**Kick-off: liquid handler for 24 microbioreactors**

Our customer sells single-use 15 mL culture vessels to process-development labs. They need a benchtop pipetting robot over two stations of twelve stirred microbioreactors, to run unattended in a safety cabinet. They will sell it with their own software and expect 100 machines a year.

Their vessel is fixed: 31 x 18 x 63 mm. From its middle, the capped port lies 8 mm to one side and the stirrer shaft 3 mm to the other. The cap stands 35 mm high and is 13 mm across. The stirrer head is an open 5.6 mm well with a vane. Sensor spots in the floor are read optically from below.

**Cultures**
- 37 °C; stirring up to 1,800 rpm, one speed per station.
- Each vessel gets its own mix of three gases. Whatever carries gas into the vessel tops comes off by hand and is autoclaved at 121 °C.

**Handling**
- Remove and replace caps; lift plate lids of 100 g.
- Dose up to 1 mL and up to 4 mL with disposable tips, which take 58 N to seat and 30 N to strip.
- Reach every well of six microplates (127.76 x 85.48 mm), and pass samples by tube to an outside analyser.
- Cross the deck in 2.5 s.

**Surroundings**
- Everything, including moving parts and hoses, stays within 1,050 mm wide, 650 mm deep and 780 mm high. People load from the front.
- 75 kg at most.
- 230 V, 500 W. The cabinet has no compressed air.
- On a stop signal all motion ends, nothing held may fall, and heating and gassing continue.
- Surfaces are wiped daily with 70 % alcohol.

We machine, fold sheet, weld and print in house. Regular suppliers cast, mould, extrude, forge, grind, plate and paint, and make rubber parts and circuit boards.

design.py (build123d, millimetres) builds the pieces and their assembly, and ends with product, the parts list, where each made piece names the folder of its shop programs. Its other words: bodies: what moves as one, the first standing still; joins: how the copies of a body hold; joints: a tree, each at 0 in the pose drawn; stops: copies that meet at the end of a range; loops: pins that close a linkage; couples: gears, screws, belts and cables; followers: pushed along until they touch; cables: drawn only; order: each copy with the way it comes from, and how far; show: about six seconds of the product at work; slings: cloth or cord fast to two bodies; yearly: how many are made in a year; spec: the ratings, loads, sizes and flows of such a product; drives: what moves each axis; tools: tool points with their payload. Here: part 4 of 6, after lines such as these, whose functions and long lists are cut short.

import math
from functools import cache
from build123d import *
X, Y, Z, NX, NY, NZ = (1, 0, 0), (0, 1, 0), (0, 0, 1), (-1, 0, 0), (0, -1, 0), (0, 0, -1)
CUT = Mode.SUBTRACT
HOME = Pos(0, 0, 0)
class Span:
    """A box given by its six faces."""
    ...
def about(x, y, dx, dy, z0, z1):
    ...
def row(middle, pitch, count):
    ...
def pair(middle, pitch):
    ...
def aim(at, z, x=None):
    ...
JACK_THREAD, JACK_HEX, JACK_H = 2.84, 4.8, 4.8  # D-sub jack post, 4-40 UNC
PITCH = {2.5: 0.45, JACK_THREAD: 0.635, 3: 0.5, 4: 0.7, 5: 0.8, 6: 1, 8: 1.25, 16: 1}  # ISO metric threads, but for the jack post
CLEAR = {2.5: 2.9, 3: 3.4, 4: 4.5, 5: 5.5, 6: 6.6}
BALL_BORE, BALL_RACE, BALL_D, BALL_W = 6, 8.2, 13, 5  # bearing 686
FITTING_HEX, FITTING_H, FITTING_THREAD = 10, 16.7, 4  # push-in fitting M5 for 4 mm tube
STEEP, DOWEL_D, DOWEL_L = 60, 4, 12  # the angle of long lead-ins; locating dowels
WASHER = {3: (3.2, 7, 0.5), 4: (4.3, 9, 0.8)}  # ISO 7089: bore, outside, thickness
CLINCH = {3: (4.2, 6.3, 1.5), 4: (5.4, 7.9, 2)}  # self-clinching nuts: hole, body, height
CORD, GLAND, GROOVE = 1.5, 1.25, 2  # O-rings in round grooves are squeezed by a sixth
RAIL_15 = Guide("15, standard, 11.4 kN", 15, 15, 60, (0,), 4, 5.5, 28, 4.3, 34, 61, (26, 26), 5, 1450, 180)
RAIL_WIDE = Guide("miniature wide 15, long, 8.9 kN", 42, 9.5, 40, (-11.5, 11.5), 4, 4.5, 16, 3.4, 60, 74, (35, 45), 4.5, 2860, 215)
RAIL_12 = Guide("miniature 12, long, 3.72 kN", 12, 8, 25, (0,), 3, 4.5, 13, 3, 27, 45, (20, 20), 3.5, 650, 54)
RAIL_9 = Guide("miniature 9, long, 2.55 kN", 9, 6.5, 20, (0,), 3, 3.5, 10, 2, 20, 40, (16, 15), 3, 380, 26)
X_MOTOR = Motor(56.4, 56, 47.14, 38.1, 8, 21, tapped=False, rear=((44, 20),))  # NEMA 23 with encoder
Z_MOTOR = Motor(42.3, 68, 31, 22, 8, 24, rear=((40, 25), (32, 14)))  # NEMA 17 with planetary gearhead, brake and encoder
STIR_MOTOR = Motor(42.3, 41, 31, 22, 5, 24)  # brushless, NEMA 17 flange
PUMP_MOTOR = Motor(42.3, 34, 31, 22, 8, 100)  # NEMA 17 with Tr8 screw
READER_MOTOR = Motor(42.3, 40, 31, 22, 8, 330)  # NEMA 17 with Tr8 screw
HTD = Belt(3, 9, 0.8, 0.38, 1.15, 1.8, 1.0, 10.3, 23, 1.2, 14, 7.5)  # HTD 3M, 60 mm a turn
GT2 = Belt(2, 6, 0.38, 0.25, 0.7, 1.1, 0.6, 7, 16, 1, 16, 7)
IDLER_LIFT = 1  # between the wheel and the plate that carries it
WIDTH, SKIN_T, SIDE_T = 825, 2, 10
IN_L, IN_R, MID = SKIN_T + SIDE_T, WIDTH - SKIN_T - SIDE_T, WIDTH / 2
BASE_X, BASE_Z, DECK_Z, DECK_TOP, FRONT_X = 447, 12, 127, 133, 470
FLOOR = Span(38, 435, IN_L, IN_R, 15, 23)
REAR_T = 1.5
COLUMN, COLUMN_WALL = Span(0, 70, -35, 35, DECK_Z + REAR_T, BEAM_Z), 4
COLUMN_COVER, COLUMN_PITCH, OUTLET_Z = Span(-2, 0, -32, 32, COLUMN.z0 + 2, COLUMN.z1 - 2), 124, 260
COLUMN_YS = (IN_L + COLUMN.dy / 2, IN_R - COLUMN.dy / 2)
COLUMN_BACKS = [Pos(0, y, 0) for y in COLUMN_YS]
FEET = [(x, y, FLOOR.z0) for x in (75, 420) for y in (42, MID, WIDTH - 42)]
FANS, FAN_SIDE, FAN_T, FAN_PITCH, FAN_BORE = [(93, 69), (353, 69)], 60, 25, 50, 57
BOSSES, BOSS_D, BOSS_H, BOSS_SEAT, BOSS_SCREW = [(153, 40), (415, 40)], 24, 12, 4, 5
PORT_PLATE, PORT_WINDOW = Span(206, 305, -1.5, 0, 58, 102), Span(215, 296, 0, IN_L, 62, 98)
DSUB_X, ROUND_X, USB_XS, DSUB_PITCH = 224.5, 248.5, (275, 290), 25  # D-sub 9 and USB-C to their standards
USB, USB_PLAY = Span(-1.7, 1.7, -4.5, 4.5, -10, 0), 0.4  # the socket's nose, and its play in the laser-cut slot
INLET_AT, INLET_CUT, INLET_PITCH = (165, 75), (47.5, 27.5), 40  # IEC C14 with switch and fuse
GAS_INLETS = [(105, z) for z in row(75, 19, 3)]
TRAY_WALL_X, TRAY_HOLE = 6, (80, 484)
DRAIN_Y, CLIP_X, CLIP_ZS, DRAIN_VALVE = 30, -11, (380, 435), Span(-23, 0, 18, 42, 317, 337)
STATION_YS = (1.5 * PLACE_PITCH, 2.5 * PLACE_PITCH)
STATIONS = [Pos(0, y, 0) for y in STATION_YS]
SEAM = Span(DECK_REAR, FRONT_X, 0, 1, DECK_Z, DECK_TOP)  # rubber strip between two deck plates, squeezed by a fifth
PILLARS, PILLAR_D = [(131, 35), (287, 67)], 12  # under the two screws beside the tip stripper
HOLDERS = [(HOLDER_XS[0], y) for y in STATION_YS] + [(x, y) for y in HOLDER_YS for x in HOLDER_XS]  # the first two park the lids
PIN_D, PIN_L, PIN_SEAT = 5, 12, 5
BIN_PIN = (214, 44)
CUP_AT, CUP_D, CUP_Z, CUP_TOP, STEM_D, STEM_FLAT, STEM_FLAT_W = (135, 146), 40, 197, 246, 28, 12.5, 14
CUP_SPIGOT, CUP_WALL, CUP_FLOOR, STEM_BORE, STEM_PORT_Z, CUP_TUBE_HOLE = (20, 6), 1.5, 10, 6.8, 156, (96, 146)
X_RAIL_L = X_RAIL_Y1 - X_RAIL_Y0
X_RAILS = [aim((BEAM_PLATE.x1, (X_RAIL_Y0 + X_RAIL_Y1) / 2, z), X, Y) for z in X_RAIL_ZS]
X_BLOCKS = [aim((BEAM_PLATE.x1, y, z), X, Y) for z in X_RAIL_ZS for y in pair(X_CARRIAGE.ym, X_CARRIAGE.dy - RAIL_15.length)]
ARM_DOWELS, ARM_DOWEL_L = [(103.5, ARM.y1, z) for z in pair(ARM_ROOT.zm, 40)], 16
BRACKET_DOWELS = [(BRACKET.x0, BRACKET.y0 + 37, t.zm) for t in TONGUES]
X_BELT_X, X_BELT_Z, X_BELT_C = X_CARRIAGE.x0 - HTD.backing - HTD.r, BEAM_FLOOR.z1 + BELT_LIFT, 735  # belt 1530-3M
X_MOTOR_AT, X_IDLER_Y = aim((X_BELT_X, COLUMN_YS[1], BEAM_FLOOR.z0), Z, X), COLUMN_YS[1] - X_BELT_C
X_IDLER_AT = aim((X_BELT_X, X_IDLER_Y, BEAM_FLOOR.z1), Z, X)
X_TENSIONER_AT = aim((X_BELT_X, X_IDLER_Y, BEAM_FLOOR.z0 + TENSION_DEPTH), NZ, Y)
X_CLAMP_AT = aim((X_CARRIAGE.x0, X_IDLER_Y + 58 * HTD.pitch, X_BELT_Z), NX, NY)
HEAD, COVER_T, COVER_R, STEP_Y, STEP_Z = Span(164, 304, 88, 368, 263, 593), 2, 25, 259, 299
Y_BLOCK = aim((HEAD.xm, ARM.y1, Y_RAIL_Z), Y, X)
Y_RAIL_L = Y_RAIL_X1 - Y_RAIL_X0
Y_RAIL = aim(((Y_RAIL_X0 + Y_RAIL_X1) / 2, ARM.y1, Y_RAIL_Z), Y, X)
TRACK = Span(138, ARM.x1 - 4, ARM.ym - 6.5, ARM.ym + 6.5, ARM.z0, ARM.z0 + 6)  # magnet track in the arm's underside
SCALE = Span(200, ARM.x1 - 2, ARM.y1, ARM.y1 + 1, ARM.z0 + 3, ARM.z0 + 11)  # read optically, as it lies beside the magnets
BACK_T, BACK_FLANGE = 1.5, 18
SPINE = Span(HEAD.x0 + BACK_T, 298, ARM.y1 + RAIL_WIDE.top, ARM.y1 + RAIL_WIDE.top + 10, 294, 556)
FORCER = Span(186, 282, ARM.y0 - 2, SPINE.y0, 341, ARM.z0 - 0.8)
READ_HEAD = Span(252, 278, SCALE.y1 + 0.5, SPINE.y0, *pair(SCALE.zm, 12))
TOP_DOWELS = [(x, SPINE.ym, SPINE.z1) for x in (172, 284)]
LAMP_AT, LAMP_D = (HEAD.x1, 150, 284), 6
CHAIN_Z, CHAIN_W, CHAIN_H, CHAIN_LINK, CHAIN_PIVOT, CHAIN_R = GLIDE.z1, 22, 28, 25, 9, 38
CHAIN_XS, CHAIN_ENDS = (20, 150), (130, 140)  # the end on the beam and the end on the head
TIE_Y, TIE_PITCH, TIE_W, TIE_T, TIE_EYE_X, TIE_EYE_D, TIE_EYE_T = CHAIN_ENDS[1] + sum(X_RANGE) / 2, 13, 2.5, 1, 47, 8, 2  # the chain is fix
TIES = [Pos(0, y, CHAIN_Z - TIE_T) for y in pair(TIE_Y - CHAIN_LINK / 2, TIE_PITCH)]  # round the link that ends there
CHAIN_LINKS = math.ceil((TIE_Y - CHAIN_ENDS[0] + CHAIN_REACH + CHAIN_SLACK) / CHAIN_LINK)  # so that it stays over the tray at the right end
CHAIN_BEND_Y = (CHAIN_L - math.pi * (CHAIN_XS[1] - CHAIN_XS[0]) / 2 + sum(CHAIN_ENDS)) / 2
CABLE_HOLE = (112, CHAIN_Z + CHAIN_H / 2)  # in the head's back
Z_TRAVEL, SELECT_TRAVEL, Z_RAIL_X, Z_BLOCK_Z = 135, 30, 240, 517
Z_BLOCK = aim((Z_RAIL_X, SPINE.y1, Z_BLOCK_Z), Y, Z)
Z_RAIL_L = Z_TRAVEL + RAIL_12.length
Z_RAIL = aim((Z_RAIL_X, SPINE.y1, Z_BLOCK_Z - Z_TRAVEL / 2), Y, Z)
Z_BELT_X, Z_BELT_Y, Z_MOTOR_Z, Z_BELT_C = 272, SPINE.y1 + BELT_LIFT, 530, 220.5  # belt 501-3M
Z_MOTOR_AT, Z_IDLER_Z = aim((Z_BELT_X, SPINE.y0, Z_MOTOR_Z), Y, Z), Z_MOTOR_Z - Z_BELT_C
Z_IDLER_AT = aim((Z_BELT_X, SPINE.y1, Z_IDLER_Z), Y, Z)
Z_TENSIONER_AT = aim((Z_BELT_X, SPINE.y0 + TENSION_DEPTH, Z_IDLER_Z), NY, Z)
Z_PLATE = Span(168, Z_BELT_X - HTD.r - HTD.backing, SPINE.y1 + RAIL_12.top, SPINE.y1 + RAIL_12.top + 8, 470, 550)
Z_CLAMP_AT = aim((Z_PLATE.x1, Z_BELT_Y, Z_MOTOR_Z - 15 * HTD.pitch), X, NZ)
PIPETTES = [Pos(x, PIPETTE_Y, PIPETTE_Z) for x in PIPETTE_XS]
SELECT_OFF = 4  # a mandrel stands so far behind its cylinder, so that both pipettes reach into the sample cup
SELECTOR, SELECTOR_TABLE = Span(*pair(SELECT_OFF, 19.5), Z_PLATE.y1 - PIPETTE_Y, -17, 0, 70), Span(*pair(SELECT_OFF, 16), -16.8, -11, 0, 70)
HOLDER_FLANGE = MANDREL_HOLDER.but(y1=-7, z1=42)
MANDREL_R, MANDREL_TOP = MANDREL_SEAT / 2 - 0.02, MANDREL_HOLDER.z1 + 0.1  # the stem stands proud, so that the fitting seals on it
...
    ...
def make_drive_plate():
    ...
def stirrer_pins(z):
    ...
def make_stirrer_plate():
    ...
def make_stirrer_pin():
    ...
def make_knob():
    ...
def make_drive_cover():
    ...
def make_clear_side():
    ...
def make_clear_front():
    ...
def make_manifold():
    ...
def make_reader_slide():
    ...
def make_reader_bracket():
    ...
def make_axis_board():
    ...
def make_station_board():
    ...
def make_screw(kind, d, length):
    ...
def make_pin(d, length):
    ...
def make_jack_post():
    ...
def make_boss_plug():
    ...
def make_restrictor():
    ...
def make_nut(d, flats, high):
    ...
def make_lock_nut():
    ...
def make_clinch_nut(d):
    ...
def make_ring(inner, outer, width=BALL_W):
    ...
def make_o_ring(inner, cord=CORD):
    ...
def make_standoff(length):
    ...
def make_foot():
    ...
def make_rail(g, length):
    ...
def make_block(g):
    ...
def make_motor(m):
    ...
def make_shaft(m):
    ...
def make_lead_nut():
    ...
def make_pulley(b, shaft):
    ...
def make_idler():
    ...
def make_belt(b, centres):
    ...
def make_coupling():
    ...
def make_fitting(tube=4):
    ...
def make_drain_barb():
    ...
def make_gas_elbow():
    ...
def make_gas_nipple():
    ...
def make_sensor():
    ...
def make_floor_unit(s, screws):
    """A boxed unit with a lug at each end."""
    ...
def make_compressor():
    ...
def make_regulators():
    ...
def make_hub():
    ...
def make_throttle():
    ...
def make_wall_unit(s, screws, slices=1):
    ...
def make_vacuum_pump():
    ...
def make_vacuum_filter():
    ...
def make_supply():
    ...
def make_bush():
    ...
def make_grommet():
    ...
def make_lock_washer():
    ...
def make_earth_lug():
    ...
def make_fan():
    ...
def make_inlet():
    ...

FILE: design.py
def make_dsub():
    with BuildPart() as p:
        block(about(0, 0, 12.5, 31, -3, 0), 1)
        block(about(0, 0, 10, 19, -12, -3))
        prism([(-4, -8.4, 2), (4, -7, 2), (4, 7, 2), (-4, 8.4, 2)], Z, 0, 6)
        bore([(x, y, 6) for x, count in ((-1.42, 5), (1.42, 4)) for y in row(0, 2.77, count)], NZ, 1.1, 4)
        bore([(0, y, 0) for y in pair(0, DSUB_PITCH)], NZ, JACK_THREAD, 3)
    return p.part


def make_round_socket():
    with BuildPart() as p:
        turned([(0, -12), (8, -12), (8, 0), (9.5, 0), (9.5, 3), (8.2, 3), (8.2, 5), (9, 5), (9, 15), (8, 16), (6, 16), (6, 8), (0, 8)])
    return p.part


def make_usb_socket():
    with BuildPart() as p:
        block(USB, USB.x1 - 0.01)
        block(about(0, 0, 2.6, 8.4, -6.2, 0), 1.2, Z, CUT)  # USB-C receptacle
        block(about(0, 0, USB.dx + 4, USB.dy + 3, USB.z0, PORT_PLATE.y0), 1)
    return p.part


def make_lamp():
    with BuildPart() as p:
        turned([(0, -14), (LAMP_D / 2, -14), (LAMP_D / 2, 0), (4.5, 0), (4.5, 0.8), (3, 1.2), (2, 3), (0, 3.6)])
    return p.part


def make_clip():
    with BuildPart() as p:
        block(Span(-2, 0, 0, 14, -5, 5))
        block(Span(CLIP_X - 5, 0, -5, 5, -5, 5), 3)
        bore([(CLIP_X, 0, -5)], Z, 4.4, 10)
        bore([(0, 9, 0)], NX, CLEAR[3], 2)
    return p.part


def make_drain_valve():
    s = DRAIN_VALVE
    with BuildPart() as p:
        block(s, 3, X)
        block(s.but(x0=-2, y0=s.ym, y1=s.y1 + 18, z0=s.zm - 5, z1=s.zm + 5))
        bore([(s.x0 + 5, DRAIN_Y, s.z0)], Z, 4.4, s.dz)
        passing(DRAIN_VALVE_SCREWS)
    return p.part


def make_chain():
    rear, front = CHAIN_XS
    with BuildLine() as run:
        Line((rear, CHAIN_ENDS[0]), (rear, CHAIN_BEND_Y))
        ThreePointArc((rear, CHAIN_BEND_Y), ((rear + front) / 2, CHAIN_BEND_Y + (front - rear) / 2), (front, CHAIN_BEND_Y))
        Line((front, CHAIN_BEND_Y), (front, CHAIN_ENDS[1]))
    path, links = run.wire(), CHAIN_LINKS
    with BuildPart() as p:
        with BuildSketch(Plane((rear, CHAIN_ENDS[0], CHAIN_Z + CHAIN_H / 2), x_dir=X, z_dir=Y)):
            Rectangle(CHAIN_W, CHAIN_H)
            Rectangle(CHAIN_W - 6, CHAIN_H - 6, mode=CUT)
        sweep(path=path.moved(Pos(0, 0, CHAIN_Z + CHAIN_H / 2)))
        with BuildPart(mode=Mode.PRIVATE) as gap:  # between two links
            Box(CHAIN_W + 2, CHAIN_H + 2, 2.5)
            Box(CHAIN_W - 3, CHAIN_H - 3, 2.5, mode=CUT)
        with Locations(*[aim(path @ (k / links) + Vector(0, 0, CHAIN_Z + CHAIN_H / 2), path % (k / links), Vector(Z).cross(path % (k / links))) for k in range(1, links)]):
            add(gap.part, mode=CUT)
        with BuildSketch(plane(Z, CHAIN_Z + CHAIN_H)):  # the links' pivots
            with Locations(*[path @ ((k + 0.3) / links) for k in range(links)]):
                Circle(CHAIN_PIVOT / 2)
                Circle(CHAIN_PIVOT / 2 - 1, mode=CUT)
        extrude(amount=-0.8, mode=CUT)
        for x, y in zip(CHAIN_XS, CHAIN_ENDS):
            block(Span(*pair(x, CHAIN_W), y - 16, y, CHAIN_Z, CHAIN_Z + 3))
        passing(*CHAIN_SCREWS)
    return p.part


def make_chain_tie():
    chain = about(CHAIN_XS[0], 0, CHAIN_W, TIE_W, TIE_T, TIE_T + CHAIN_H)
    with BuildPart() as p:
        block(about(chain.xm, 0, CHAIN_W + 2 * TIE_T, TIE_W, 0, chain.z1 + TIE_T), TIE_T, Y)
        block(chain, mode=CUT)
        block(chain.but(x0=chain.x1, x1=TIE_EYE_X, z0=0, z1=TIE_T))
        pegs([(TIE_EYE_X, 0, 0)], Z, TIE_EYE_D, TIE_EYE_T)
        bore([(TIE_EYE_X, 0, 0)], Z, CLEAR[TIE_SCREWS.d], TIE_EYE_T)
    return p.part


def make_slab(s, r=0, screws=None, deep=0):
    """A plain bought block, with tapped holes if it has any."""
    with BuildPart() as p:
        block(s, r)
        if screws:
            bore(screws.points, screws.way, screws.d, screws.length + deep)
    return p.part


def make_selector():
    with BuildPart() as p:
        block(SELECTOR, 1)
        block(Span(*pair(SELECT_OFF, 6), SELECTOR.y1 - 4, SELECTOR.y1, 25, 35 + SELECT_TRAVEL), mode=CUT)
        bore(SELECTOR_SCREWS.points, Y, 3, SELECTOR_SCREWS.length + 1)
    return p.part


def make_selector_table():
    with BuildPart() as p:
        block(SELECTOR_TABLE.but(y0=SELECTOR.y1 + 0.05))
        block(Span(*pair(SELECT_OFF, 5.9), SELECTOR.y1 - 3.95, SELECTOR_TABLE.y1, 25 + SELECT_TRAVEL, 35 + SELECT_TRAVEL))
        bore(HOLDER_SCREWS.points, NY, 3, HOLDER_SCREWS.length + 0.5)
    return p.part


def make_cylinder(stroke):
    top = stroke + CYLINDER_DEAD
    with BuildPart() as p:
        turned([(0, -TOOL_SHELF.dz), (4, -TOOL_SHELF.dz), (4, 0), (7, 0), (7, 14), (CYLINDER_D / 2, 15), (CYLINDER_D / 2, top - 15), (7, top - 14), (7, top), (0, top)])
        pegs([(0, 0, top - 7)], Y, LOCK_D, 14)  # a sprung pin catches the piston at the top, and air to the upper port frees it
        for z in (17, top - 17 - REED.dz):
            block(REED.but(z0=z, z1=z + REED.dz))
        bore([(0, 0, 16)], Z, 10, stroke + 8)
        bore([(0, 0, 16)], NZ, ROD_D + 0.1, 16 + TOOL_SHELF.dz)
    return p.part


def make_cylinder_rod(stroke, lug):
    end, piston_z = lug.z1 - ROD_THREAD - TOOL_SHELF.z1, 16 + stroke
    with BuildPart() as p:
        turned([(0, end), (ROD_D / 2, end), (ROD_D / 2, piston_z), (4.95, piston_z), (4.95, piston_z + 8), (0, piston_z + 8)])
    return p.part


def make_sucker_stem():
    with BuildPart() as p:
        hexagon(10, -8, 0)
        turned([(0, -17), (3.5, -17), (3.5, -11), (7.5, -11), (7.5, -8), (2.5, -8), (2.5, FITTING_THREAD), (0, FITTING_THREAD)])
        bore([(0, 0, -17)], Z, 2.5, 17 + FITTING_THREAD)
    return p.part


def make_sucker():
    with BuildPart() as p:
        turned([(3.4, -11), (3.4, -18.5), (9, -19.5), (SUCKER_D / 2 - 0.6, -SUCKER_H), (SUCKER_D / 2, 0.7 - SUCKER_H), (6.8, -16.5, 2), (6.8, -11)])
        with Locations((0, 0, -19.4)):
            with PolarLocations(7.5, 6):  # ribs
                Box(6, 1.4, 1.6)
    return p.part


def make_lid_switch():
    with BuildPart() as p:
        turned([(0, -21), (0.8, -21), (0.8, -16), (1.8, -16), (1.8, -8), (5, -8), (5, -6), (2.5, -6), (2.5, LID_BAR.dz + 4), (0, LID_BAR.dz + 4)])
        hexagon(9, -3, 0)
    return p.part


def make_gripper():
    with BuildPart() as p:
        turned([(0, 0), (GRIPPER_D / 2, 0, 2), (GRIPPER_D / 2, GRIPPER_H, 1), (0, GRIPPER_H)])
        with Locations(*JAW_TURNS):  # the jaws' guideway
            Box(JAW.dx + 0.1, 2 * GRIPPER_D, 2 * JAW.z1 + 0.1, mode=CUT)
            with Locations((0, 11 + JAW_TRAVEL / 2, JAW.z1)):
                Box(4.1, 6 + JAW_TRAVEL, 8.1, mode=CUT)
        pegs([(0, 0, JAW.z1 + 0.1)], NZ, 2 * JAW.y0 - 0.4, JAW.dz - 1)
        slots([(SWITCH_AT[0] + 1.5, SWITCH_AT[1])], SWITCH_D + 3, SWITCH_D, Z, 0, GRIPPER_H)
        bore([(0, y, GRIPPER_H) for y in pair(0, GRIPPER_PITCH)], NZ, 4, 8)
    return p.part


def make_gripper_switch():
    with BuildPart() as p:
        pegs([(*SWITCH_AT, 2)], Z, SWITCH_D, GRIPPER_H - 8)
    return p.part


def make_jaw():
    with BuildPart() as p:
        block(JAW)
        block(about(0, 11, 4, 6, JAW.z1, JAW.z1 + 4))
        bore(FINGER_SCREWS.points, Z, 3, FINGER_SCREWS.length + 1)
    return p.part


def make_cross_stage():
    s, t = CROSS_STAGE, CROSS_TABLE
    with BuildPart() as p:
        block(s)
        block(s.but(x0=s.x1 - 34, z1=s.z0 + 28), 3, X)  # its stepper
        block(about(t.xm, t.ym, 10 + CROSS_RANGE[1] - CROSS_RANGE[0], 10, s.z1 - 6, s.z1), mode=CUT)
        passing(CROSS_SCREWS, sunk=4)
    return p.part


def make_cross_table():
    t = CROSS_TABLE
    with BuildPart() as p:
        block(t.but(z0=CROSS_STAGE.z1 + 0.05))
        block(about(t.xm, t.ym, 10, 9.9, CROSS_STAGE.z1 - 5.95, t.z1))
        bore(OPTICS_SCREWS.points, NZ, 3, OPTICS_SCREWS.length + 0.4)
    return p.part


def make_optics():
    s = OPTICS
    with BuildPart() as p:
        block(s.but(z1=s.z0 + 3))
        block(about(s.xm, s.ym, 15, s.dy, s.z0, s.z1 - 8), 2)
        pegs([(s.xm, s.ym, s.z1)], NZ, 10, 8)
        passing(OPTICS_SCREWS)
    return p.part


def make_valve_bank():
    with BuildPart() as p:
        block(BANK)
        for y in row(0, VESSEL_PITCH / 2, 11):
            block(about(0, y, BANK.dx, 0.6, BANK.z0, BANK.z0 + 5), mode=CUT)
        for y, way in ((BANK.y0, Y), (BANK.y1, NY)):
            bore([(0, y, BANK_PORT_Z - MANIFOLD.z0)], way, 5, 6)
        heads = [(0, y, z - MANIFOLD.z0) for _, y, z in BANK_SCREWS.points[:2]]
        bore(heads, Z, CLEAR[3], BANK.dz)
        bore(heads, NZ, 6, BANK.dz)
    return p.part


def make_cutout():
    with BuildPart() as p:
        block(about(0, 0, 32, 8, 0, 1), 3.5)
        pegs([(0, 0, 0)], Z, 15.5, 11)
        for y in pair(0, CUTOUT_TABS):
            block(about(0, y, 6.3, 0.8, 11, 19))
        bore([(x, 0, 0) for x in pair(0, CUTOUT_PITCH)], Z, CLEAR[3], 1)
    return p.part


def make_vessel():
    v, lid = VESSEL, VESSEL_LID
    with BuildPart() as p:
        block(v, 4)
        block(about(0, 0, v.dx - 2, v.dy - 2, 1, v.z1), 3, Z, CUT)
        block(lid, 4)
        pegs([(PORT_OFF, 0, lid.z1)], Z, PORT_D, 8)
        bore([(PORT_OFF, 0, v.z1)], Z, PORT_D - 1.6, 12)
        pegs([(SPARGE_OFF, 0, 6)], Z, 2.6, v.z1 - 6)
        bore([(SPARGE_OFF, 0, 6)], Z, 1.2, lid.z1)
        pegs([(SHAFT_OFF, 0, 1)], Z, 5, 3)
        bore([(SHAFT_OFF, 0, 1)], Z, 3.2, 3)
        bore([(SHAFT_OFF, 0, v.z1)], Z, 6.6, lid.dz)
    return p.part


def make_impeller():
    top = VESSEL_LID.z1 - 0.4
    floor, eaves = top - WELL_DEPTH, top - 1.2
    with BuildPart() as vane:  # gabled, so that a pin which comes down on it turns it aside
        prism([(-VANE_T / 2, floor), (VANE_T / 2, floor), (VANE_T / 2, eaves), (0, top - 0.2), (-VANE_T / 2, eaves)], X, 0.4, WELL_D / 2 + 0.1)
    with BuildPart() as p:
        turned([(0, 1.1), (1.5, 1.1), (1.5, floor - 4), (3.8, floor - 1), (3.8, VESSEL.z1 - 0.2), (3.2, VESSEL.z1 - 0.2), (3.2, top), (0, top)])
        with Locations((0, 0, 12)):
            with PolarLocations(IMPELLER_D / 2 - 2.6, 2):
                Box(4.2, 7, 0.8, rotation=(45, 0, 0))
        bore([(0, 0, top)], NZ, WELL_D, WELL_DEPTH)
        add(vane.part, rotation=(0, 0, VANE_LEAD))
    return p.part


def make_vessel_cap():
    r = CAP_D / 2
    with BuildPart() as p:
        turned([(PORT_D / 2, 0), (r, 0), (r, CAP_H - 4), (r + 0.5, CAP_H - 4), (r + 0.5, CAP_H), (r - 0.6, CAP_H), (r - 0.6, 10), (0, 10), (0, 8.5), (PORT_D / 2, 8.5)])
    return p.part


# ================================================================ places of repeated pieces
def in_stations(*places):
    return [station * place for station in STATIONS for place in places]


def at_points(points):
    return [Pos(*p) for p in points]


SIDE_WAYS = ((0, NY), (WIDTH, Y))
COLUMNS = [Pos(0, COLUMN_YS[0], 0), Pos(0, COLUMN_YS[1], 2 * COLUMN.zm) * Rot(180, 0, 0)]
IDLERS, TENSIONERS = [X_IDLER_AT, Z_IDLER_AT], [X_TENSIONER_AT, Z_TENSIONER_AT]
IDLER_WHEELS = [place * Pos(0, 0, IDLER_LIFT) * Rot(0, 0, math.degrees(centres % HTD.pitch / HTD.r)) for place, centres in zip(IDLERS, (X_BELT_C, Z_BELT_C))]
IDLER_BEARINGS = [place * Pos(0, 0, SLEEVE_COLLAR + k * BALL_W) for place in IDLERS for k in (0, 1)]
CRANK_BEARINGS = in_stations(*[Pos(x + off, 0, z) for x in CRANK_XS for off, z in ((0, STATION_TOP.z1 - 2 * BALL_W), (0, STATION_TOP.z1 - BALL_W), (CRANK, DRIVE_PLATE.z0))])
VESSELS = in_stations(*[Pos(*p) * Rot(0, 0, 180 * (p[0] < ROWS_X)) for p in spots(0, VESSEL_Z)])
IMPELLERS = in_stations(*at_points(spots(SHAFT_OFF, VESSEL_Z)))
PISTONS = [Pos(PUMP_X, y, YOKE.z1) for y in PISTON_YS]
SUCKERS = [Pos(SUCKER_X, y, LID_BAR.z0) for y in SUCKER_YS]
LID_CYLINDER_AT, CAP_CYLINDER_AT = Pos(LID_ROD_X, LID_Y, TOOL_SHELF.z1), Pos(CAP_ROD_X, CAP_Y, TOOL_SHELF.z1)
DECK_PINS = [(x, y, DECK_TOP - PIN_SEAT) for x, y, _ in [pin for holder in HOLDERS for pin in holder_pins(*holder)] + [(*BIN_PIN, 0)]]
END_STOPS = Z_STOPS + READER_STOPS
SEAMS = [Pos(0, y, 0) for y in (STATION_YS[0] + STATION_PLATE.y0 - SEAM.dy, *(y + STATION_PLATE.y1 for y in STATION_YS))]
DOWELS = [aim(p, way) * Pos(0, 0, -DOWEL_L / 2) for points, way in ((BRACKET_DOWELS, X), (TOP_DOWELS, Z)) for p in points]
MANDREL_PORTS = [place * Pos(0, 0, MANDREL_TOP) for place in PIPETTES]
SIDE_LUG_AT, VACUUM_FITTING = SIDE_EARTH_AT * Pos(0, 0, SKIN_T + SIDE_T + LOCK_WASHER_T), Pos(SUCKER_X, LID_PORT_Y, LID_BAR.z1)
LOCK_WASHERS = [Pos(*EARTH_AT) * Pos(0, 0, EARTH_LUG_T), SIDE_EARTH_AT * Pos(0, 0, -LOCK_WASHER_T), SIDE_LUG_AT * Pos(0, 0, -LOCK_WASHER_T)]
GROMMETS = [aim((COLUMN_COVER.x0, COLUMN_YS[0], OUTLET_Z), NX), aim((TRAY_WALL_X, *TRAY_HOLE), NX), aim((HEAD.x0, *CABLE_HOLE), NX)]
SHEET_NUTS = [(REAR_LOW_SCREWS, FLOOR.dz + REAR_T), (HEAD_TRAY_SCREWS, 2 * BACK_T), (CHAIN_SHELF_SCREWS, 2 * BACK_T), (CHAIN_SCREWS[1], 3 + BACK_T)]  # how far behind the heads
FITTINGS = {
    "gas out": [aim((x, IN_R + SIDE_T, z), Y) for x, z in GAS_INLETS],
    "gas in": [aim((x, IN_R, z), NY) for x, z in GAS_INLETS],
    **{f"banks {k + 1}": [aim((x, y + BANK.y1, BANK_PORT_Z), Y) for x in BANK_XS] for k, y in enumerate(STATION_YS)},
    "barrel": [Pos(PUMP_X, y, BARREL.z1) for y in PISTON_YS],
    "mandrels": MANDREL_PORTS[:2],
    "cup": [aim((CUP_AT[0] - STEM_FLAT, CUP_AT[1], STEM_PORT_Z), NX)],
}

def screws(kind, d, length):
    screw = make_screw(kind, d, length)
    return [place * screw for s in FASTENINGS if (s.kind, s.d, s.length) == (kind, d, length) for place in s.places()]


def copies(places, piece):
    return [place * piece for place in places]


if __name__ == "__main__":
    assembly = Compound(children=[
        HOME * make_floor(),  # Floor-1
        HOME * make_left_plate(),  # Left plate-1
        HOME * make_right_plate(),  # Right plate-1
        HOME * make_left_skin(),  # Left skin-1
        HOME * make_right_skin(),  # Right skin-1
        *copies([aim((x, y, z), way) for y, way in SIDE_WAYS for x, z in BOSSES], make_boss()),  # Boss
        *copies([aim((BOSSES[0][0], y, BOSSES[0][1]), way, X) * Pos(0, 0, BOSS_H) for y, way in SIDE_WAYS], make_boss_plug()),  # Boss plug
        HOME * make_port_plate(),  # Port plate-1
        HOME * make_front_panel(),  # Front panel-1
        HOME * make_fascia(),  # Fascia-1
        HOME * make_rear_rail(),  # Rear rail-1
        HOME * make_rear_panel(),  # Rear panel-1
        *copies(COLUMNS, make_column()),  # Column
        COLUMN_BACKS[0] * make_outlet_cover(),  # Outlet cover-1
        COLUMN_BACKS[1] * make_column_cover(),  # Column cover-1
        *copies(GROMMETS, make_grommet()),  # Grommet
        *copies([aim(p, s.way) * Pos(0, 0, depth) for s, depth in SHEET_NUTS for p in s.points], make_clinch_nut(3)),  # Small clinch nut
        *copies(at_points(FEET), make_foot()),  # Foot
        *copies([aim((x, IN_L, z), Y, X) for x, z in FANS], make_fan()),  # Fan
        aim((INLET_AT[0], WIDTH, INLET_AT[1]), Y, X) * make_inlet(),  # Mains inlet-1
        aim((DSUB_X, PORT_PLATE.y1, PORT_PLATE.zm), NY, X) * make_dsub(),  # Data socket-1
        *copies([aim(p, NY) for p in JACK_POSTS], make_jack_post()),  # Jack post
        aim((ROUND_X, PORT_PLATE.y0, PORT_PLATE.zm), NY, X) * make_round_socket(),  # Stop socket-1
        aim((ROUND_X, PORT_PLATE.y1, PORT_PLATE.zm), Y, Z) * make_nut(16, 19, 3),  # Panel nut-1
        *copies([aim((x, PORT_PLATE.y0, PORT_PLATE.zm), NY, X) for x in USB_XS], make_usb_socket()),  # USB socket
        HOME * make_supply(),  # Power supply-1
        HOME * make_floor_unit(FUSES, FUSE_SCREWS),  # Fuse block-1
        *copies([Pos(*EARTH_AT), SIDE_LUG_AT], make_earth_lug()),  # Earth lug
        *copies(LOCK_WASHERS, make_lock_washer()),  # Lock washer
        HOME * make_floor_unit(X_DRIVE, X_DRIVE_SCREWS),  # X drive-1
        HOME * make_floor_unit(STOP_RELAY, RELAY_SCREWS),  # Stop relay-1
        HOME * make_compressor(),  # Compressor-1
        HOME * make_floor_unit(DUMP_VALVE, DUMP_SCREWS),  # Dump valve-1
        HOME * make_regulators(),  # Gas regulators-1
        *copies([BASE_BOARD_AT, HEAD_BOARD_AT], make_axis_board()),  # Axis board
        *copies([BASE_BOARD_AT * Pos(*p) for p in board_holes(AXIS_BOARD, -SHORT_STANDOFF)], make_standoff(SHORT_STANDOFF)),  # Short standoff
        *copies([HEAD_BOARD_AT * Pos(*p) for p in board_holes(AXIS_BOARD, -CLINCH_STANDOFF)], make_ring(3, CLINCH[3][0], CLINCH_STANDOFF)),  # Clinch standoff
        *copies([X_SENSOR, Z_SENSOR, READER_SENSOR], make_sensor()),  # Home sensor
        *copies(END_STOPS, make_end_stop()),  # End stop
        *copies(END_STOPS, make_stop_pad()),  # Stop pad
        *copies(X_STOPS, make_x_stop()),  # X stop
        *copies(X_STOPS, make_x_pad()),  # X pad
        *copies(Y_STOPS, make_y_stop()),  # Y stop
        *copies(Y_STOPS, make_y_pad()),  # Y pad
        *copies([place for places in FITTINGS.values() for place in places], make_fitting()),  # Fitting

        READER_RAIL * make_rail(RAIL_12, READER_RAIL_L),  # Reader rail-1
        READER_BLOCK * make_block(RAIL_12),  # Reader block-1
        HOME * make_reader_slide(),  # Reader slide-1
        HOME * make_reader_bracket(),  # Reader bracket-1
        READER_MOTOR_AT * make_motor(READER_MOTOR),  # Reader motor-1
        READER_MOTOR_AT * make_shaft(READER_MOTOR),  # Reader spindle-1
        READER_NUT_AT * make_lead_nut(),  # Reader nut-1
        HOME * make_cross_stage(),  # Cross stage-1
        HOME * make_cross_table(),  # Cross table-1
        HOME * make_optics(),  # Optical head-1

        HOME * make_left_deck(),  # Left deck-1
        HOME * make_right_deck(),  # Right deck-1
        *copies([Pos(*p, FLOOR.z1) for p in PILLARS], make_deck_pillar()),  # Deck pillar
        *copies(SEAMS, make_slab(SEAM)),  # Seam strip
        *copies(at_points(DECK_PINS), make_pin(PIN_D, PIN_L)),  # Deck pin
        *copies([Pos(x, y, DECK_TOP) for x, y in HOLDERS], make_holder()),  # Plate holder
        HOME * make_stripper_post(),  # Stripper post-1
        HOME * make_stripper_shelf(),  # Stripper shelf-1
        HOME * make_stripper_fork(),  # Stripper fork-1
        Pos(*CUP_AT, DECK_TOP) * make_cup_stem(),  # Cup stem-1
        Pos(*CUP_AT, CUP_Z) * make_sample_cup(),  # Sample cup-1
        Pos(*CUP_AT, DECK_TOP + SPIGOT_RING_Z) * make_o_ring(CUP_SPIGOT[0] - 2 * GLAND),  # Cup seal-1

        *copies(STATIONS, make_station_plate()),  # Station plate
        *copies(in_stations(*PANES), make_slab(PANE)),  # Pane
        *copies(STATIONS, make_riser_seal()),  # Riser seal
        *copies(in_stations(*[Pos(x, 0, 0) for x in COMB_XS]), make_tube_comb()),  # Tube comb
        *copies(in_stations(Pos(*LEAD_HOLE, DECK_TOP)), make_bush()),  # Lead bush
        *copies(in_stations(*[Pos(x, y, DECK_TOP) for x, y, _ in HEAT_BLOCK_SCREWS.points]), make_ring(*WASHER[4])),  # Nylon washer
        *copies(STATIONS, make_heat_block()),  # Heat block
        *copies(in_stations(HEATER_AT), make_pin(*HEATER[:2])),  # Heater
        *copies(in_stations(PROBE_AT), make_pin(*PROBE[:2])),  # Probe
        *copies(in_stations(Pos(*CUTOUT_AT)), make_cutout()),  # Thermal cut-out
        *copies(in_stations(*[Pos(x, y, DECK_TOP) for x, y in STATION_POSTS]), make_station_post()),  # Station post
        *copies(STATIONS, make_station_top()),  # Station top
        *copies(in_stations(STIR_MOTOR_AT), make_motor(STIR_MOTOR)),  # Stirrer motor
        *copies(in_stations(STIR_MOTOR_AT), make_shaft(STIR_MOTOR)),  # Stirrer motor shaft
        *copies(in_stations(Pos(CRANK_XS[0], 0, 0)), make_coupling()),  # Coupling
        *copies(in_stations(*[Pos(x, 0, 0) for x in CRANK_XS]), make_crankshaft()),  # Crankshaft
        *copies(in_stations(*[Pos(x + CRANK, 0, DRIVE_PLATE.z0 + BALL_W) for x in CRANK_XS]), make_ring(*WASHER[3])),  # Crank washer
        *copies(in_stations(*[Pos(x, 0, STIR_PULLEY_Z) for x in CRANK_XS]), make_pulley(GT2, BALL_BORE)),  # Stirrer pulley
        *copies(in_stations(Pos(CRANK_XS[0], 0, STIR_PULLEY_Z + GT2.middle)), make_belt(GT2, STIR_BELT_C)),  # Stirrer belt
        *copies(IDLER_BEARINGS + CRANK_BEARINGS, make_ring(BALL_BORE, BALL_RACE)),  # Inner ring
        *copies(IDLER_BEARINGS + CRANK_BEARINGS, make_ring(BALL_RACE + 0.1, BALL_D)),  # Outer ring
        *copies(STATIONS, make_drive_plate()),  # Drive plate
        *copies(STATIONS, make_stirrer_plate()),  # Stirrer plate
        *copies(in_stations(*at_points(stirrer_pins(STIRRER.z0))), make_stirrer_pin()),  # Stirrer pin
        *copies(in_stations(*at_points(CLAMP_STUDS + STIRRER_STUDS)), make_guide_stud()),  # Guide stud
        *copies(in_stations(*[Pos(x, y, z) for studs, z in ((CLAMP_STUDS, CLAMP_PLATE.z1), (STIRRER_STUDS, STIRRER.z1)) for x, y, _ in studs]), make_knob()),  # Knob
        *copies(STATIONS, make_clamp_plate()),  # Clamp plate
        *copies(in_stations(*[Pos(x, y, z + RING_GLAND / 2) for x, y, z in RING_SEATS]), make_o_ring(PORT_RING, PORT_CORD)),  # Port seal
        *copies(VESSELS, make_vessel()),  # Vessel
        *copies(IMPELLERS, make_impeller()),  # Impeller

        *copies([place * Pos(PORT_OFF, 0, VESSEL_LID.z1) for place in VESSELS], make_vessel_cap()),  # Vessel cap
        *copies(STATIONS, make_drive_cover()),  # Drive cover
        *copies(in_stations(Pos(0, STATION_TOP.y0 - CLEAR_SIDE.dy, 0), Pos(0, STATION_TOP.y1, 0)), make_clear_side()),  # Clear side
        *copies(STATIONS, make_clear_front()),  # Clear front
        *copies(STATIONS, make_manifold()),  # Gas manifold
        *copies(in_stations(*[aim(p, X) * Pos(0, 0, -RESTRICTOR_AT) for p in LANE_PORTS]), make_restrictor()),  # Restrictor
        *copies(in_stations(*[aim(p, X, Z) for p in LANE_PORTS]), make_gas_elbow()),  # Gas elbow
        *copies(in_stations(*[aim(p, NZ) for p in spots(GAS_OFF, STATION_TOP.z0)]), make_gas_nipple()),  # Gas nipple
        *copies(in_stations(*[Pos(x, 0, MANIFOLD.z0) for x in BANK_XS]), make_valve_bank()),  # Valve bank
        *copies(in_stations(*[STATION_BOARD_AT * Pos(*p) for p in board_holes(STATION_BOARD, -LONG_STANDOFF)]), make_standoff(LONG_STANDOFF)),  # Long standoff
        *copies(in_stations(STATION_BOARD_AT), make_station_board()),  # Station board

        HOME * make_beam_plate(),  # Beam plate-1
        HOME * make_beam_floor(),  # Beam floor-1
        HOME * make_beam_lid(),  # Beam lid-1
        HOME * make_lower_strip(),  # Lower strip-1
        HOME * make_middle_strip(),  # Middle strip-1
        HOME * make_upper_strip(),  # Upper strip-1
        HOME * make_chain_tray(),  # Chain tray-1
        HOME * make_cable_guard(),  # Cable guard-1
        HOME * make_glide_strip(),  # Glide strip-1
        HOME * make_chain(),  # Cable chain-1
        *copies(TIES, make_chain_tie()),  # Chain tie
        *copies([Pos(0, DRAIN_Y, z) for z in CLIP_ZS], make_clip()),  # Tube clip
        HOME * make_drain_valve(),  # Drain valve-1
        *copies(X_RAILS, make_rail(RAIL_15, X_RAIL_L)),  # X rail
        *copies(X_BLOCKS, make_block(RAIL_15)),  # X block
        HOME * make_x_carriage(),  # X carriage-1
        X_CLAMP_AT * make_x_clamp(),  # X belt clamp-1
        X_MOTOR_AT * make_motor(X_MOTOR),  # X motor-1
        X_MOTOR_AT * make_shaft(X_MOTOR),  # X motor shaft-1
        X_PULLEY_AT * make_pulley(HTD, X_MOTOR.shaft),  # X pulley-1
        aim((X_BELT_X, X_IDLER_Y, X_BELT_Z), NZ, Y) * make_belt(HTD, X_BELT_C),  # X belt-1
        *copies(IDLER_WHEELS, make_idler()),  # Idler
        *copies(IDLERS, make_idler_sleeve()),  # Idler sleeve
        *copies(TENSIONERS, make_tensioner()),  # Tensioner
        SIDE_LUG_AT * Pos(0, 0, EARTH_LUG_T) * make_lock_nut(),  # Lock nut-1

        HOME * make_arm_bracket(),  # Arm bracket-1
        *copies([aim(p, Y) * Pos(0, 0, -ARM_DOWEL_L / 2) for p in ARM_DOWELS], make_pin(PIN_D, ARM_DOWEL_L)),  # Arm dowel
        *copies(DOWELS, make_pin(DOWEL_D, DOWEL_L)),  # Dowel
        HOME * make_arm(),  # Arm-1
        Y_RAIL * make_rail(RAIL_WIDE, Y_RAIL_L),  # Y rail-1
        Y_BLOCK * make_block(RAIL_WIDE),  # Y block-1
        HOME * make_slab(TRACK, 3.5),  # Magnet track-1
        HOME * make_slab(FORCER, 2, FORCER_SCREWS, 2),  # Forcer-1
        HOME * make_slab(SCALE),  # Optical scale-1
        HOME * make_slab(READ_HEAD, 1, READ_HEAD_SCREWS, 2),  # Read head-1

        HOME * make_spine(),  # Spine-1
        HOME * make_top_plate(),  # Top plate-1
        Z_RAIL * make_rail(RAIL_12, Z_RAIL_L),  # Z rail-1
        Z_BLOCK * make_block(RAIL_12),  # Z block-1
        Z_MOTOR_AT * make_motor(Z_MOTOR),  # Z motor-1
        Z_MOTOR_AT * make_shaft(Z_MOTOR),  # Z motor shaft-1
        Z_PULLEY_AT * make_pulley(HTD, Z_MOTOR.shaft),  # Z pulley-1
        aim((Z_BELT_X, Z_BELT_Y, Z_IDLER_Z), NY, Z) * make_belt(HTD, Z_BELT_C),  # Z belt-1
        HOME * make_z_plate(),  # Z plate-1
        Z_CLAMP_AT * make_z_clamp(),  # Z belt clamp-1
        *copies(PIPETTES, make_selector()),  # Selector
        *copies(PIPETTES, make_selector_table()),  # Selector table
        *copies(PIPETTES, make_mandrel_holder()),  # Mandrel holder
        *copies(PIPETTES[::2], make_small_mandrel()),  # Small mandrel
        PIPETTES[1] * make_large_mandrel(),  # Large mandrel-1
        MANDREL_PORTS[2] * make_drain_barb(),  # Drain barb-1

        HOME * make_pump_plate(),  # Pump plate-1
        HOME * make_pump_foot(),  # Pump foot-1
        PUMP_RAIL * make_rail(RAIL_9, PUMP_RAIL_L),  # Pump rail-1
        PUMP_BLOCK * make_block(RAIL_9),  # Pump block-1
        PUMP_MOTOR_AT * make_motor(PUMP_MOTOR),  # Pump motor-1
        PUMP_MOTOR_AT * make_shaft(PUMP_MOTOR),  # Pump spindle-1
        PUMP_NUT_AT * make_lead_nut(),  # Pump nut-1
        HOME * make_yoke(),  # Yoke-1
        HOME * make_barrel(),  # Barrel-1
        PISTONS[0] * make_small_piston(),  # Small piston-1
        PISTONS[1] * make_large_piston(),  # Large piston-1
        PISTONS[0] * Pos(0, 0, PISTON_RING_Z) * make_o_ring(PISTON_BORES[0] - 2 * GLAND),  # Small piston seal-1
        PISTONS[1] * Pos(0, 0, PISTON_RING_Z) * make_o_ring(PISTON_BORES[1] - 2 * GLAND),  # Large piston seal-1
        HOME * make_wall_unit(Y_DRIVE, Y_DRIVE_SCREWS),  # Y drive-1
        HOME * make_wall_unit(AIR_VALVES, AIR_VALVE_SCREWS, 6),  # Air valve block-1
        HOME * make_vacuum_pump(),  # Vacuum pump-1
        aim(VACUUM_INTAKE, Y, X) * make_vacuum_filter(),  # Vacuum filter-1
        HOME * make_hub(),  # Sensor hub-1
        *copies(THROTTLES, make_throttle()),  # Flow control

        HOME * make_tool_plate(),  # Tool plate-1
        HOME * make_tool_shelf(),  # Tool shelf-1
        *copies([LID_POST, CAP_POST], make_rail(RAIL_9, POST_L)),  # Tool post
        *copies([LID_BLOCK, CAP_BLOCK], make_block(RAIL_9)),  # Post block
        LID_CYLINDER_AT * make_cylinder(LID_TRAVEL),  # Lifter cylinder-1
        LID_CYLINDER_AT * make_cylinder_rod(LID_TRAVEL, LID_LUG),  # Lifter rod-1
        CAP_CYLINDER_AT * make_cylinder(CAP_TRAVEL),  # Decapper cylinder-1
        CAP_CYLINDER_AT * make_cylinder_rod(CAP_TRAVEL, CAP_LUG),  # Decapper rod-1
        HOME * make_lifter_bar(),  # Lifter bar-1
        VACUUM_FITTING * make_fitting(3),  # Vacuum fitting-1
        *copies(SUCKERS, make_sucker_stem()),  # Suction stem
        *copies(SUCKERS, make_sucker()),  # Suction cup
        Pos(*LID_PIN_AT) * make_lid_switch(),  # Lid switch-1
        HOME * make_decapper_foot(),  # Decapper foot-1
        GRIPPER_AT * make_gripper(),  # Gripper-1
        GRIPPER_AT * make_gripper_switch(),  # Gripper switch-1
        *copies(JAWS, make_jaw()),  # Jaw
        *copies(JAWS, make_finger()),  # Finger

        HOME * make_head_back(),  # Head back-1
        *copies([aim(p, s.way) * Pos(0, 0, COVER_T + BACK_T) for s in COVER_SCREWS for p in s.points], make_clinch_nut(4)),  # Clinch nut
        HOME * make_head_tray(),  # Head tray-1
        HOME * make_chain_shelf(),  # Chain shelf-1
        HOME * make_head_cover(),  # Head cover-1
        HOME * make_louvre_strip(),  # Louvre strip-1
        aim(LAMP_AT, X) * make_lamp(),  # Lamp-1
        aim(LAMP_AT, NX) * Pos(0, 0, COVER_T) * make_nut(LAMP_D, 8, 2),  # Lamp nut-1

        *screws(CAP, 3, 6),  # Cap screw M3x6
        *screws(CAP, 3, 8),  # Cap screw M3x8
        *screws(CAP, 3, 10),  # Cap screw M3x10
        *screws(CAP, 3, 14),  # Cap screw M3x14
        *screws(CAP, 3, 16),  # Cap screw M3x16
        *screws(CAP, 3, 20),  # Cap screw M3x20
        *screws(CAP, 4, 10),  # Cap screw M4x10
        *screws(CAP, 4, 12),  # Cap screw M4x12
        *screws(CAP, 4, 14),  # Cap screw M4x14
        *screws(CAP, 4, 16),  # Cap screw M4x16
        *screws(CAP, 4, 20),  # Cap screw M4x20
        *screws(CAP, 4, 30),  # Cap screw M4x30
        *screws(CAP, 4, 35),  # Cap screw M4x35
        *screws(CAP, 5, 16),  # Cap screw M5x16
        *screws(CAP, 5, 25),  # Cap screw M5x25
        *screws(CSK, 3, 8),  # Countersunk screw M3x8
        *screws(CSK, 3, 10),  # Countersunk screw M3x10
        *screws(CSK, 3, 12),  # Countersunk screw M3x12
        *screws(CSK, 3, 14),  # Countersunk screw M3x14
        *screws(CSK, 3, 16),  # Countersunk screw M3x16
        *screws(CSK, 3, 30),  # Countersunk screw M3x30
        *screws(CSK, 4, 12),  # Countersunk screw M4x12
        *screws(CSK, 4, 14),  # Countersunk screw M4x14
        *screws(CSK, 4, 16),  # Countersunk screw M4x16
        *screws(CSK, 4, 20),  # Countersunk screw M4x20
        *screws(CSK, 4, 25),  # Countersunk screw M4x25
        *screws(CSK, 5, 20),  # Countersunk screw M5x20
        *screws(BUTTON, 3, 5),  # Button screw M3x5
        *screws(BUTTON, 3, 6),  # Button screw M3x6
        *screws(BUTTON, 3, 8),  # Button screw M3x8
        *screws(BUTTON, 3, 10),  # Button screw M3x10
        *screws(BUTTON, 3, 16),  # Button screw M3x16
        *screws(BUTTON, 4, 8),  # Button screw M4x8
        *screws(BUTTON, 4, 10),  # Button screw M4x10
        *screws(BUTTON, 4, 20),  # Button screw M4x20
        *screws(SET, 3, 3),  # Set screw M3x3
        *screws(SET, 3, 4),  # Set screw M3x4
        *screws(SET, 3, 20),  # Set screw M3x20
        *screws(SET, 5, 5),  # Set screw M5x5
        *screws(SET, 6, 6),  # Set screw M6x6
        *screws(PEEK, 4, 6),  # PEEK screw M4x6
        *screws(THUMB, 4, 10),  # Thumb screw M4x10
    ])


# ================================================================ product
AL, SHEET, STAINLESS, ACETAL, LAMINATE = "aluminium 6061-T6", "aluminium 5052-H32", "stainless steel 304", "acetal (POM)", "phenolic laminate"
WHITE, BLACK, PLAIN, CARBON, BEIGE = "white paint", "black anodised aluminium", "aluminium", "#1b1b1d plastic", "#d9c9a3 plastic"
MADE = [
    (AL, WHITE, ["Left plate", "Right plate", "Boss", "Front panel", "Fascia", "Beam plate", "Beam floor", "Beam lid", "Stripper shelf"]),
    ("aluminium 6063-T6", WHITE, ["Column"]),
    (SHEET, WHITE, ["Left skin", "Right skin", "Rear panel", "Column cover", "Outlet cover", "Head cover", "Head tray"]),
    (SHEET, "black paint", ["Head back", "Drive cover"]),
    (STAINLESS, "stainless steel", ["Port plate", "Chain tray", "Cable guard", "Chain shelf", "Clamp plate"]),
    ("stainless steel 303", "stainless steel", ["Cup stem", "Station post", "Crankshaft", "Guide stud", "Stirrer pin", "Knob", "Idler sleeve", "Small mandrel", "Large mandrel", "Small piston", "Large piston"]),
    (AL, PLAIN, ["Floor", "Rear rail", "Deck pillar", "Reader slide", "Reader bracket", "End stop", "X stop", "Y stop", "Station top", "Gas manifold", "X belt clamp", "Z belt clamp", "Tensioner", "Top plate", "Pump plate", "Pump foot", "Yoke", "Barrel", "Mandrel holder", "Finger"]),
    (AL, BLACK, ["Station plate", "Heat block", "Drive plate", "Stirrer plate", "Spine", "Z plate", "Tool plate", "Tool shelf", "Lifter bar", "Decapper foot"]),
    (AL, "#8a8d92 anodised aluminium", ["Stripper post"]),
    (AL, "#8b8272 nickel", ["Arm", "Arm bracket", "X carriage"]),
    (LAMINATE, CARBON, ["Left deck", "Right deck", "Lower strip", "Middle strip", "Upper strip"]),
    (ACETAL, "black plastic", ["Plate holder", "Sample cup", "Tube comb"]),
    (ACETAL, "white plastic", ["Glide strip"]),
    (ACETAL, BEIGE, ["Stripper fork"]),
    ("PETG", "clear", ["Clear side", "Clear front"]),  # acrylic can craze under alcohol
    ("PA12", WHITE, ["Louvre strip"]),
    ("rubber NBR", "black rubber", ["Stop pad", "X pad", "Y pad"]),
    ("silicone", "black rubber", ["Riser seal"]),
    ("FR4", "green plastic", ["Axis board", "Station board"]),
]


def tap(points, way, d, depth, male=False):
    return [{"male": male, "d": d, "pitch": PITCH[d], "from": list(p), "to": list(Vector(p) + Vector(way) * depth)} for p in points]


def stud(d, length, z=0):
    return tap([(0, 0, z)], NZ, d, length, male=True)


def taps_for(s, skip, depth):
    return tap([tuple(Vector(p) + Vector(s.way) * skip) for p in s.points], s.way, s.d, depth)


def bought(name, grams, finish, material="steel", threads=(), **more):
    return {"bought": name, "grams": grams, "finish": finish, "material": material, **({"threads": list(threads)} if threads else {}), **more}


def guide(rail, carriage, g, length):
    name = f"profile rail and carriage {g.name}, {length} long"
    return {rail: bought(name, round(g.grams_m * length / 1000), "steel"), carriage: bought(name, g.grams, "steel", threads=tap(g.block_holes(), NZ, g.screw, g.deep))}


def motor(case, shaft, m, name, grams, shaft_grams):
    return {case: bought(name, grams, "black paint", threads=tap(m.holes(), NZ, 3, 4.5) if m.tapped else ()), shaft: bought(name, shaft_grams, "steel")}


def cylinder(case, rod, stroke, lug, grams):
    name = f"slim double-acting air cylinder with end lock and two reed switches, bore 10, stroke {stroke}, nose M8, 47 N at 6 bar"
    return {case: bought(name, grams, "stainless steel", threads=stud(8, TOOL_SHELF.dz)), rod: bought(name, round(stroke / 7), "steel", threads=stud(ROD_D, ROD_THREAD, lug.z1 - TOOL_SHELF.z1))}


def standoff(length):
    return bought(f"hexagon standoff M3 x {length}, male and female", length / 5, "brass", "brass", stud(3, STANDOFF_STUD) + tap([(0, 0, length)], NZ, 3, 6))


def screw_piece(s):
    if s.kind in (PEEK, THUMB):
        name, finish = {PEEK: ("slotted cheese head screw, PEEK,", BEIGE), THUMB: ("knurled thumb screw, black head,", "black plastic")}[s.kind]
        return bought(f"{name} M{s.d} x {s.length}", 2, finish, "plastic", stud(s.d, s.length))
    return {"bought": f"{STANDARDS[s.kind]} M{s.d}x{s.length}", "finish": "stainless steel"}


STANDARDS = {CAP: "ISO4762", CSK: "ISO10642", BUTTON: "ISO7380", SET: "ISO4026"}
PUMP_UNIT, READER_UNIT = "lead screw stepper motor 17 x 34, Tr8 x 2, 100 long, 24 V 1.2 A", "lead screw stepper motor 17 x 40, Tr8 x 8, 330 long, 24 V 1.5 A"
SELECTOR_UNIT = "air cylinder with slide table, spring return and two reed switches, bore 16, stroke 30, 110 N at 6 bar"
GRIPPER_UNIT = "round parallel gripper with switch, opened by an air cylinder, closed by a spring with 15 N, stroke 12"
CROSS_UNIT, VESSEL_UNIT = "motorised linear stage with stepper and home switch, 36 mm travel, 24 V 0.6 A", "sterile single-use stirred vessel 15 mL, with impeller and cap"
LINEAR_MOTOR = "flat linear motor, 30 N continuous, 90 N peak, 24 V 2 A, with magnet track"
BOUGHT = {
    **guide("X rail", "X block", RAIL_15, X_RAIL_L), **guide("Y rail", "Y block", RAIL_WIDE, Y_RAIL_L), **guide("Z rail", "Z block", RAIL_12, Z_RAIL_L),
    **guide("Pump rail", "Pump block", RAIL_9, PUMP_RAIL_L), **guide("Tool post", "Post block", RAIL_9, POST_L), **guide("Reader rail", "Reader block", RAIL_12, READER_RAIL_L),
    **motor("X motor", "X motor shaft", X_MOTOR, "NEMA stepper motor 23 x 56 with encoder, 1.2 N m, 24 V 2.8 A", 740, 20),
    **motor("Z motor", "Z motor shaft", Z_MOTOR, "NEMA stepper motor 17 x 40 with 4:1 planetary gearhead, power-off brake and encoder, 1.5 N m, 24 V 1.5 A", 760, 16),
    **motor("Stirrer motor", "Stirrer motor shaft", STIR_MOTOR, "brushless motor 42 x 41 with built-in drive, 0.06 N m, 4000 rpm, 24 V 26 W", 300, 8),
    **motor("Pump motor", "Pump spindle", PUMP_MOTOR, PUMP_UNIT, 220, 38), "Pump nut": bought(PUMP_UNIT, 14, "brass", "brass"),
    **motor("Reader motor", "Reader spindle", READER_MOTOR, READER_UNIT, 280, 110), "Reader nut": bought(READER_UNIT, 14, "brass", "brass"),
    **cylinder("Lifter cylinder", "Lifter rod", LID_TRAVEL, LID_LUG, 75), **cylinder("Decapper cylinder", "Decapper rod", CAP_TRAVEL, CAP_LUG, 55),
    "Magnet track": bought(LINEAR_MOTOR, 230, "nickel"),
    "Forcer": bought(LINEAR_MOTOR, 380, "black plastic", threads=taps_for(FORCER_SCREWS, SPINE.dy, 8)),
    "Optical scale": bought("self-adhesive optical scale tape, stainless, 20 um pitch, with reference mark and two limit flags", 12, "stainless steel"),
    "Read head": bought("optical encoder read head with reference pulse and limit outputs, 1 um, 5 V", 10, "black plastic", "aluminium", taps_for(READ_HEAD_SCREWS, SPINE.dy, 6)),
    "Selector": bought(SELECTOR_UNIT, 85, PLAIN, "aluminium", taps_for(SELECTOR_SCREWS, Z_PLATE.dy, 5)),
    "Selector table": bought(SELECTOR_UNIT, 20, PLAIN, "aluminium", taps_for(HOLDER_SCREWS, HOLDER_FLANGE.dy, 4.5)),
    "Gripper": bought(GRIPPER_UNIT, 190, "#c9cbc4 paint", "aluminium", tap([(0, y, GRIPPER_H) for y in pair(0, GRIPPER_PITCH)], NZ, 4, 8)),
    "Gripper switch": bought(GRIPPER_UNIT, 3, "black plastic", "plastic"),
    "Jaw": bought(GRIPPER_UNIT, 11, "steel", threads=taps_for(FINGER_SCREWS, FINGER.dz, 5)),
    "Cross stage": bought(CROSS_UNIT, 220, BLACK, "aluminium"),
    "Cross table": bought(CROSS_UNIT, 20, PLAIN, "aluminium", taps_for(OPTICS_SCREWS, 3, 5.4)),
    "Optical head": bought("fluorescence reader head for pH and oxygen spots, 5 V 1 W", 50, BLACK, "aluminium"),
    **{piece: bought("timing pulley HTD 3M, 20 teeth, 9 wide, bore 8", 10, PLAIN, "aluminium", tap([(m.shaft / 2, 0, HTD.hub_l / 2)], X, 3, 3)) for piece, m in (("X pulley", X_MOTOR), ("Z pulley", Z_MOTOR))},
    "Idler": bought("toothed idler pulley HTD 3M, 20 teeth, 9 wide, for two bearings 686", 5, PLAIN, "aluminium"),
    "Stirrer pulley": bought("timing pulley GT2, 20 teeth, 6 wide, bore 6, tapped in line with a tooth gap within 0.5 degree", 6, PLAIN, "aluminium", tap([(BALL_BORE / 2, 0, GT2.hub_l / 2)], X, 3, 5)),
    **{piece: bought(f"timing belt {kind}, {b.width} wide, endless, {2 * centres + b.teeth * b.pitch:g} long", round(centres * b.width / 180), "black rubber", "rubber", flexible=True)
       for piece, kind, b, centres in (("X belt", "HTD 3M", HTD, X_BELT_C), ("Z belt", "HTD 3M", HTD, Z_BELT_C), ("Stirrer belt", "GT2", GT2, STIR_BELT_C))},
    "Coupling": bought("beam coupling 16 x 27, bores 5 and 6", 12, PLAIN, "aluminium", [t for (_, _, z), d in zip(COUPLING_SCREWS.points, (STIR_MOTOR.shaft, BALL_BORE)) for t in tap([(d / 2, 0, z)], X, 3, 5)]),
    "Inner ring": {"bought": "BEARING 686"}, "Outer ring": {"bought": "BEARING 686"},
    "Lock nut": {"bought": "ISO10511 M4"}, "Clinch nut": {"bought": "CLINCH M4"}, "Small clinch nut": {"bought": "CLINCH M3"}, "Clinch standoff": {"bought": f"STANDOFF M3x{CLINCH_STANDOFF}"},
    "Crank washer": {"bought": "ISO7089 M3"}, "Nylon washer": {"bought": "NYLON M4"},
    "Lead bush": bought("rubber sleeve grommet for a hole of 10", 0.3, "black rubber", "rubber EPDM"),
    "Grommet": bought("rubber grommet for a 25 mm hole, 25 x 19, 2 mm panel", 3, "black rubber", "rubber", flexible=True),
    "Lock washer": bought("toothed lock washer DIN 6797 A M4", 0.1, "stainless steel"),
    "Earth lug": bought("earth solder tag M4", 0.4, "tin", "brass"),
    "Deck pin": {"bought": f"ISO2338 {PIN_D}x{PIN_L}"}, "Arm dowel": {"bought": f"ISO2338 {PIN_D}x{ARM_DOWEL_L}"}, "Dowel": {"bought": f"ISO2338 {DOWEL_D}x{DOWEL_L}"},
    "Pane": bought("borosilicate glass strip 13 x 103 x 1", 3, "clear", "glass"),
    "Seam strip": bought("silicone sealing strip 1 x 6", 3, "black rubber", "silicone"),
    "Boss plug": bought("hole plug for 9.5", 0.3, "white plastic", "nylon", flexible=True),
    "Port seal": {"bought": f"ORING {PORT_RING}x{PORT_CORD}", "material": "rubber EPDM"},  # it is autoclaved with the clamp plate
    **{seal: {"bought": f"ORING {d - 2 * GLAND}x{CORD}"} for seal, d in zip(("Small piston seal", "Large piston seal", "Cup seal"), (*PISTON_BORES, CUP_SPIGOT[0]))},
    "Vessel": bought(VESSEL_UNIT, 9, "clear", "polycarbonate"), "Impeller": bought(VESSEL_UNIT, 1, "white plastic", "polyethylene"), "Vessel cap": bought(VESSEL_UNIT, 1, "white plastic", "polyethylene"),
    "Fitting": bought("push-in pneumatic fitting M5, 4 mm tube, straight, 10 bar", 6, "nickel", "brass", stud(5, FITTING_THREAD)),
    "Vacuum fitting": bought("miniature pneumatic tube fitting M5 for 3 mm tube", 6, "nickel", "brass", stud(5, FITTING_THREAD)),
    "Drain barb": bought("hose barb M5 for silicone tube 4 x 2.4, with sealing washer", 2.5, "stainless steel", threads=stud(5, FITTING_THREAD)),
    "Restrictor": bought("sintered flow restrictor in a set screw M5 x 5, 1 mL a minute at 0.5 bar", 0.5, "stainless steel", threads=stud(5, RESTRICTOR_L)),
    "Gas regulators": bought("block of three gas pressure regulators with filters, check valves and pressure switches, set to 0.5 bar", 330, "grey plastic", "aluminium"),
    "Dump valve": bought("3/2 solenoid dump valve with soft start and silencer, vents without power, 24 V 2 W", 110, "grey plastic", "aluminium"),
    "Flow control": bought("in-line dual flow control for 3 mm air tube", 9, "white plastic", "plastic"),
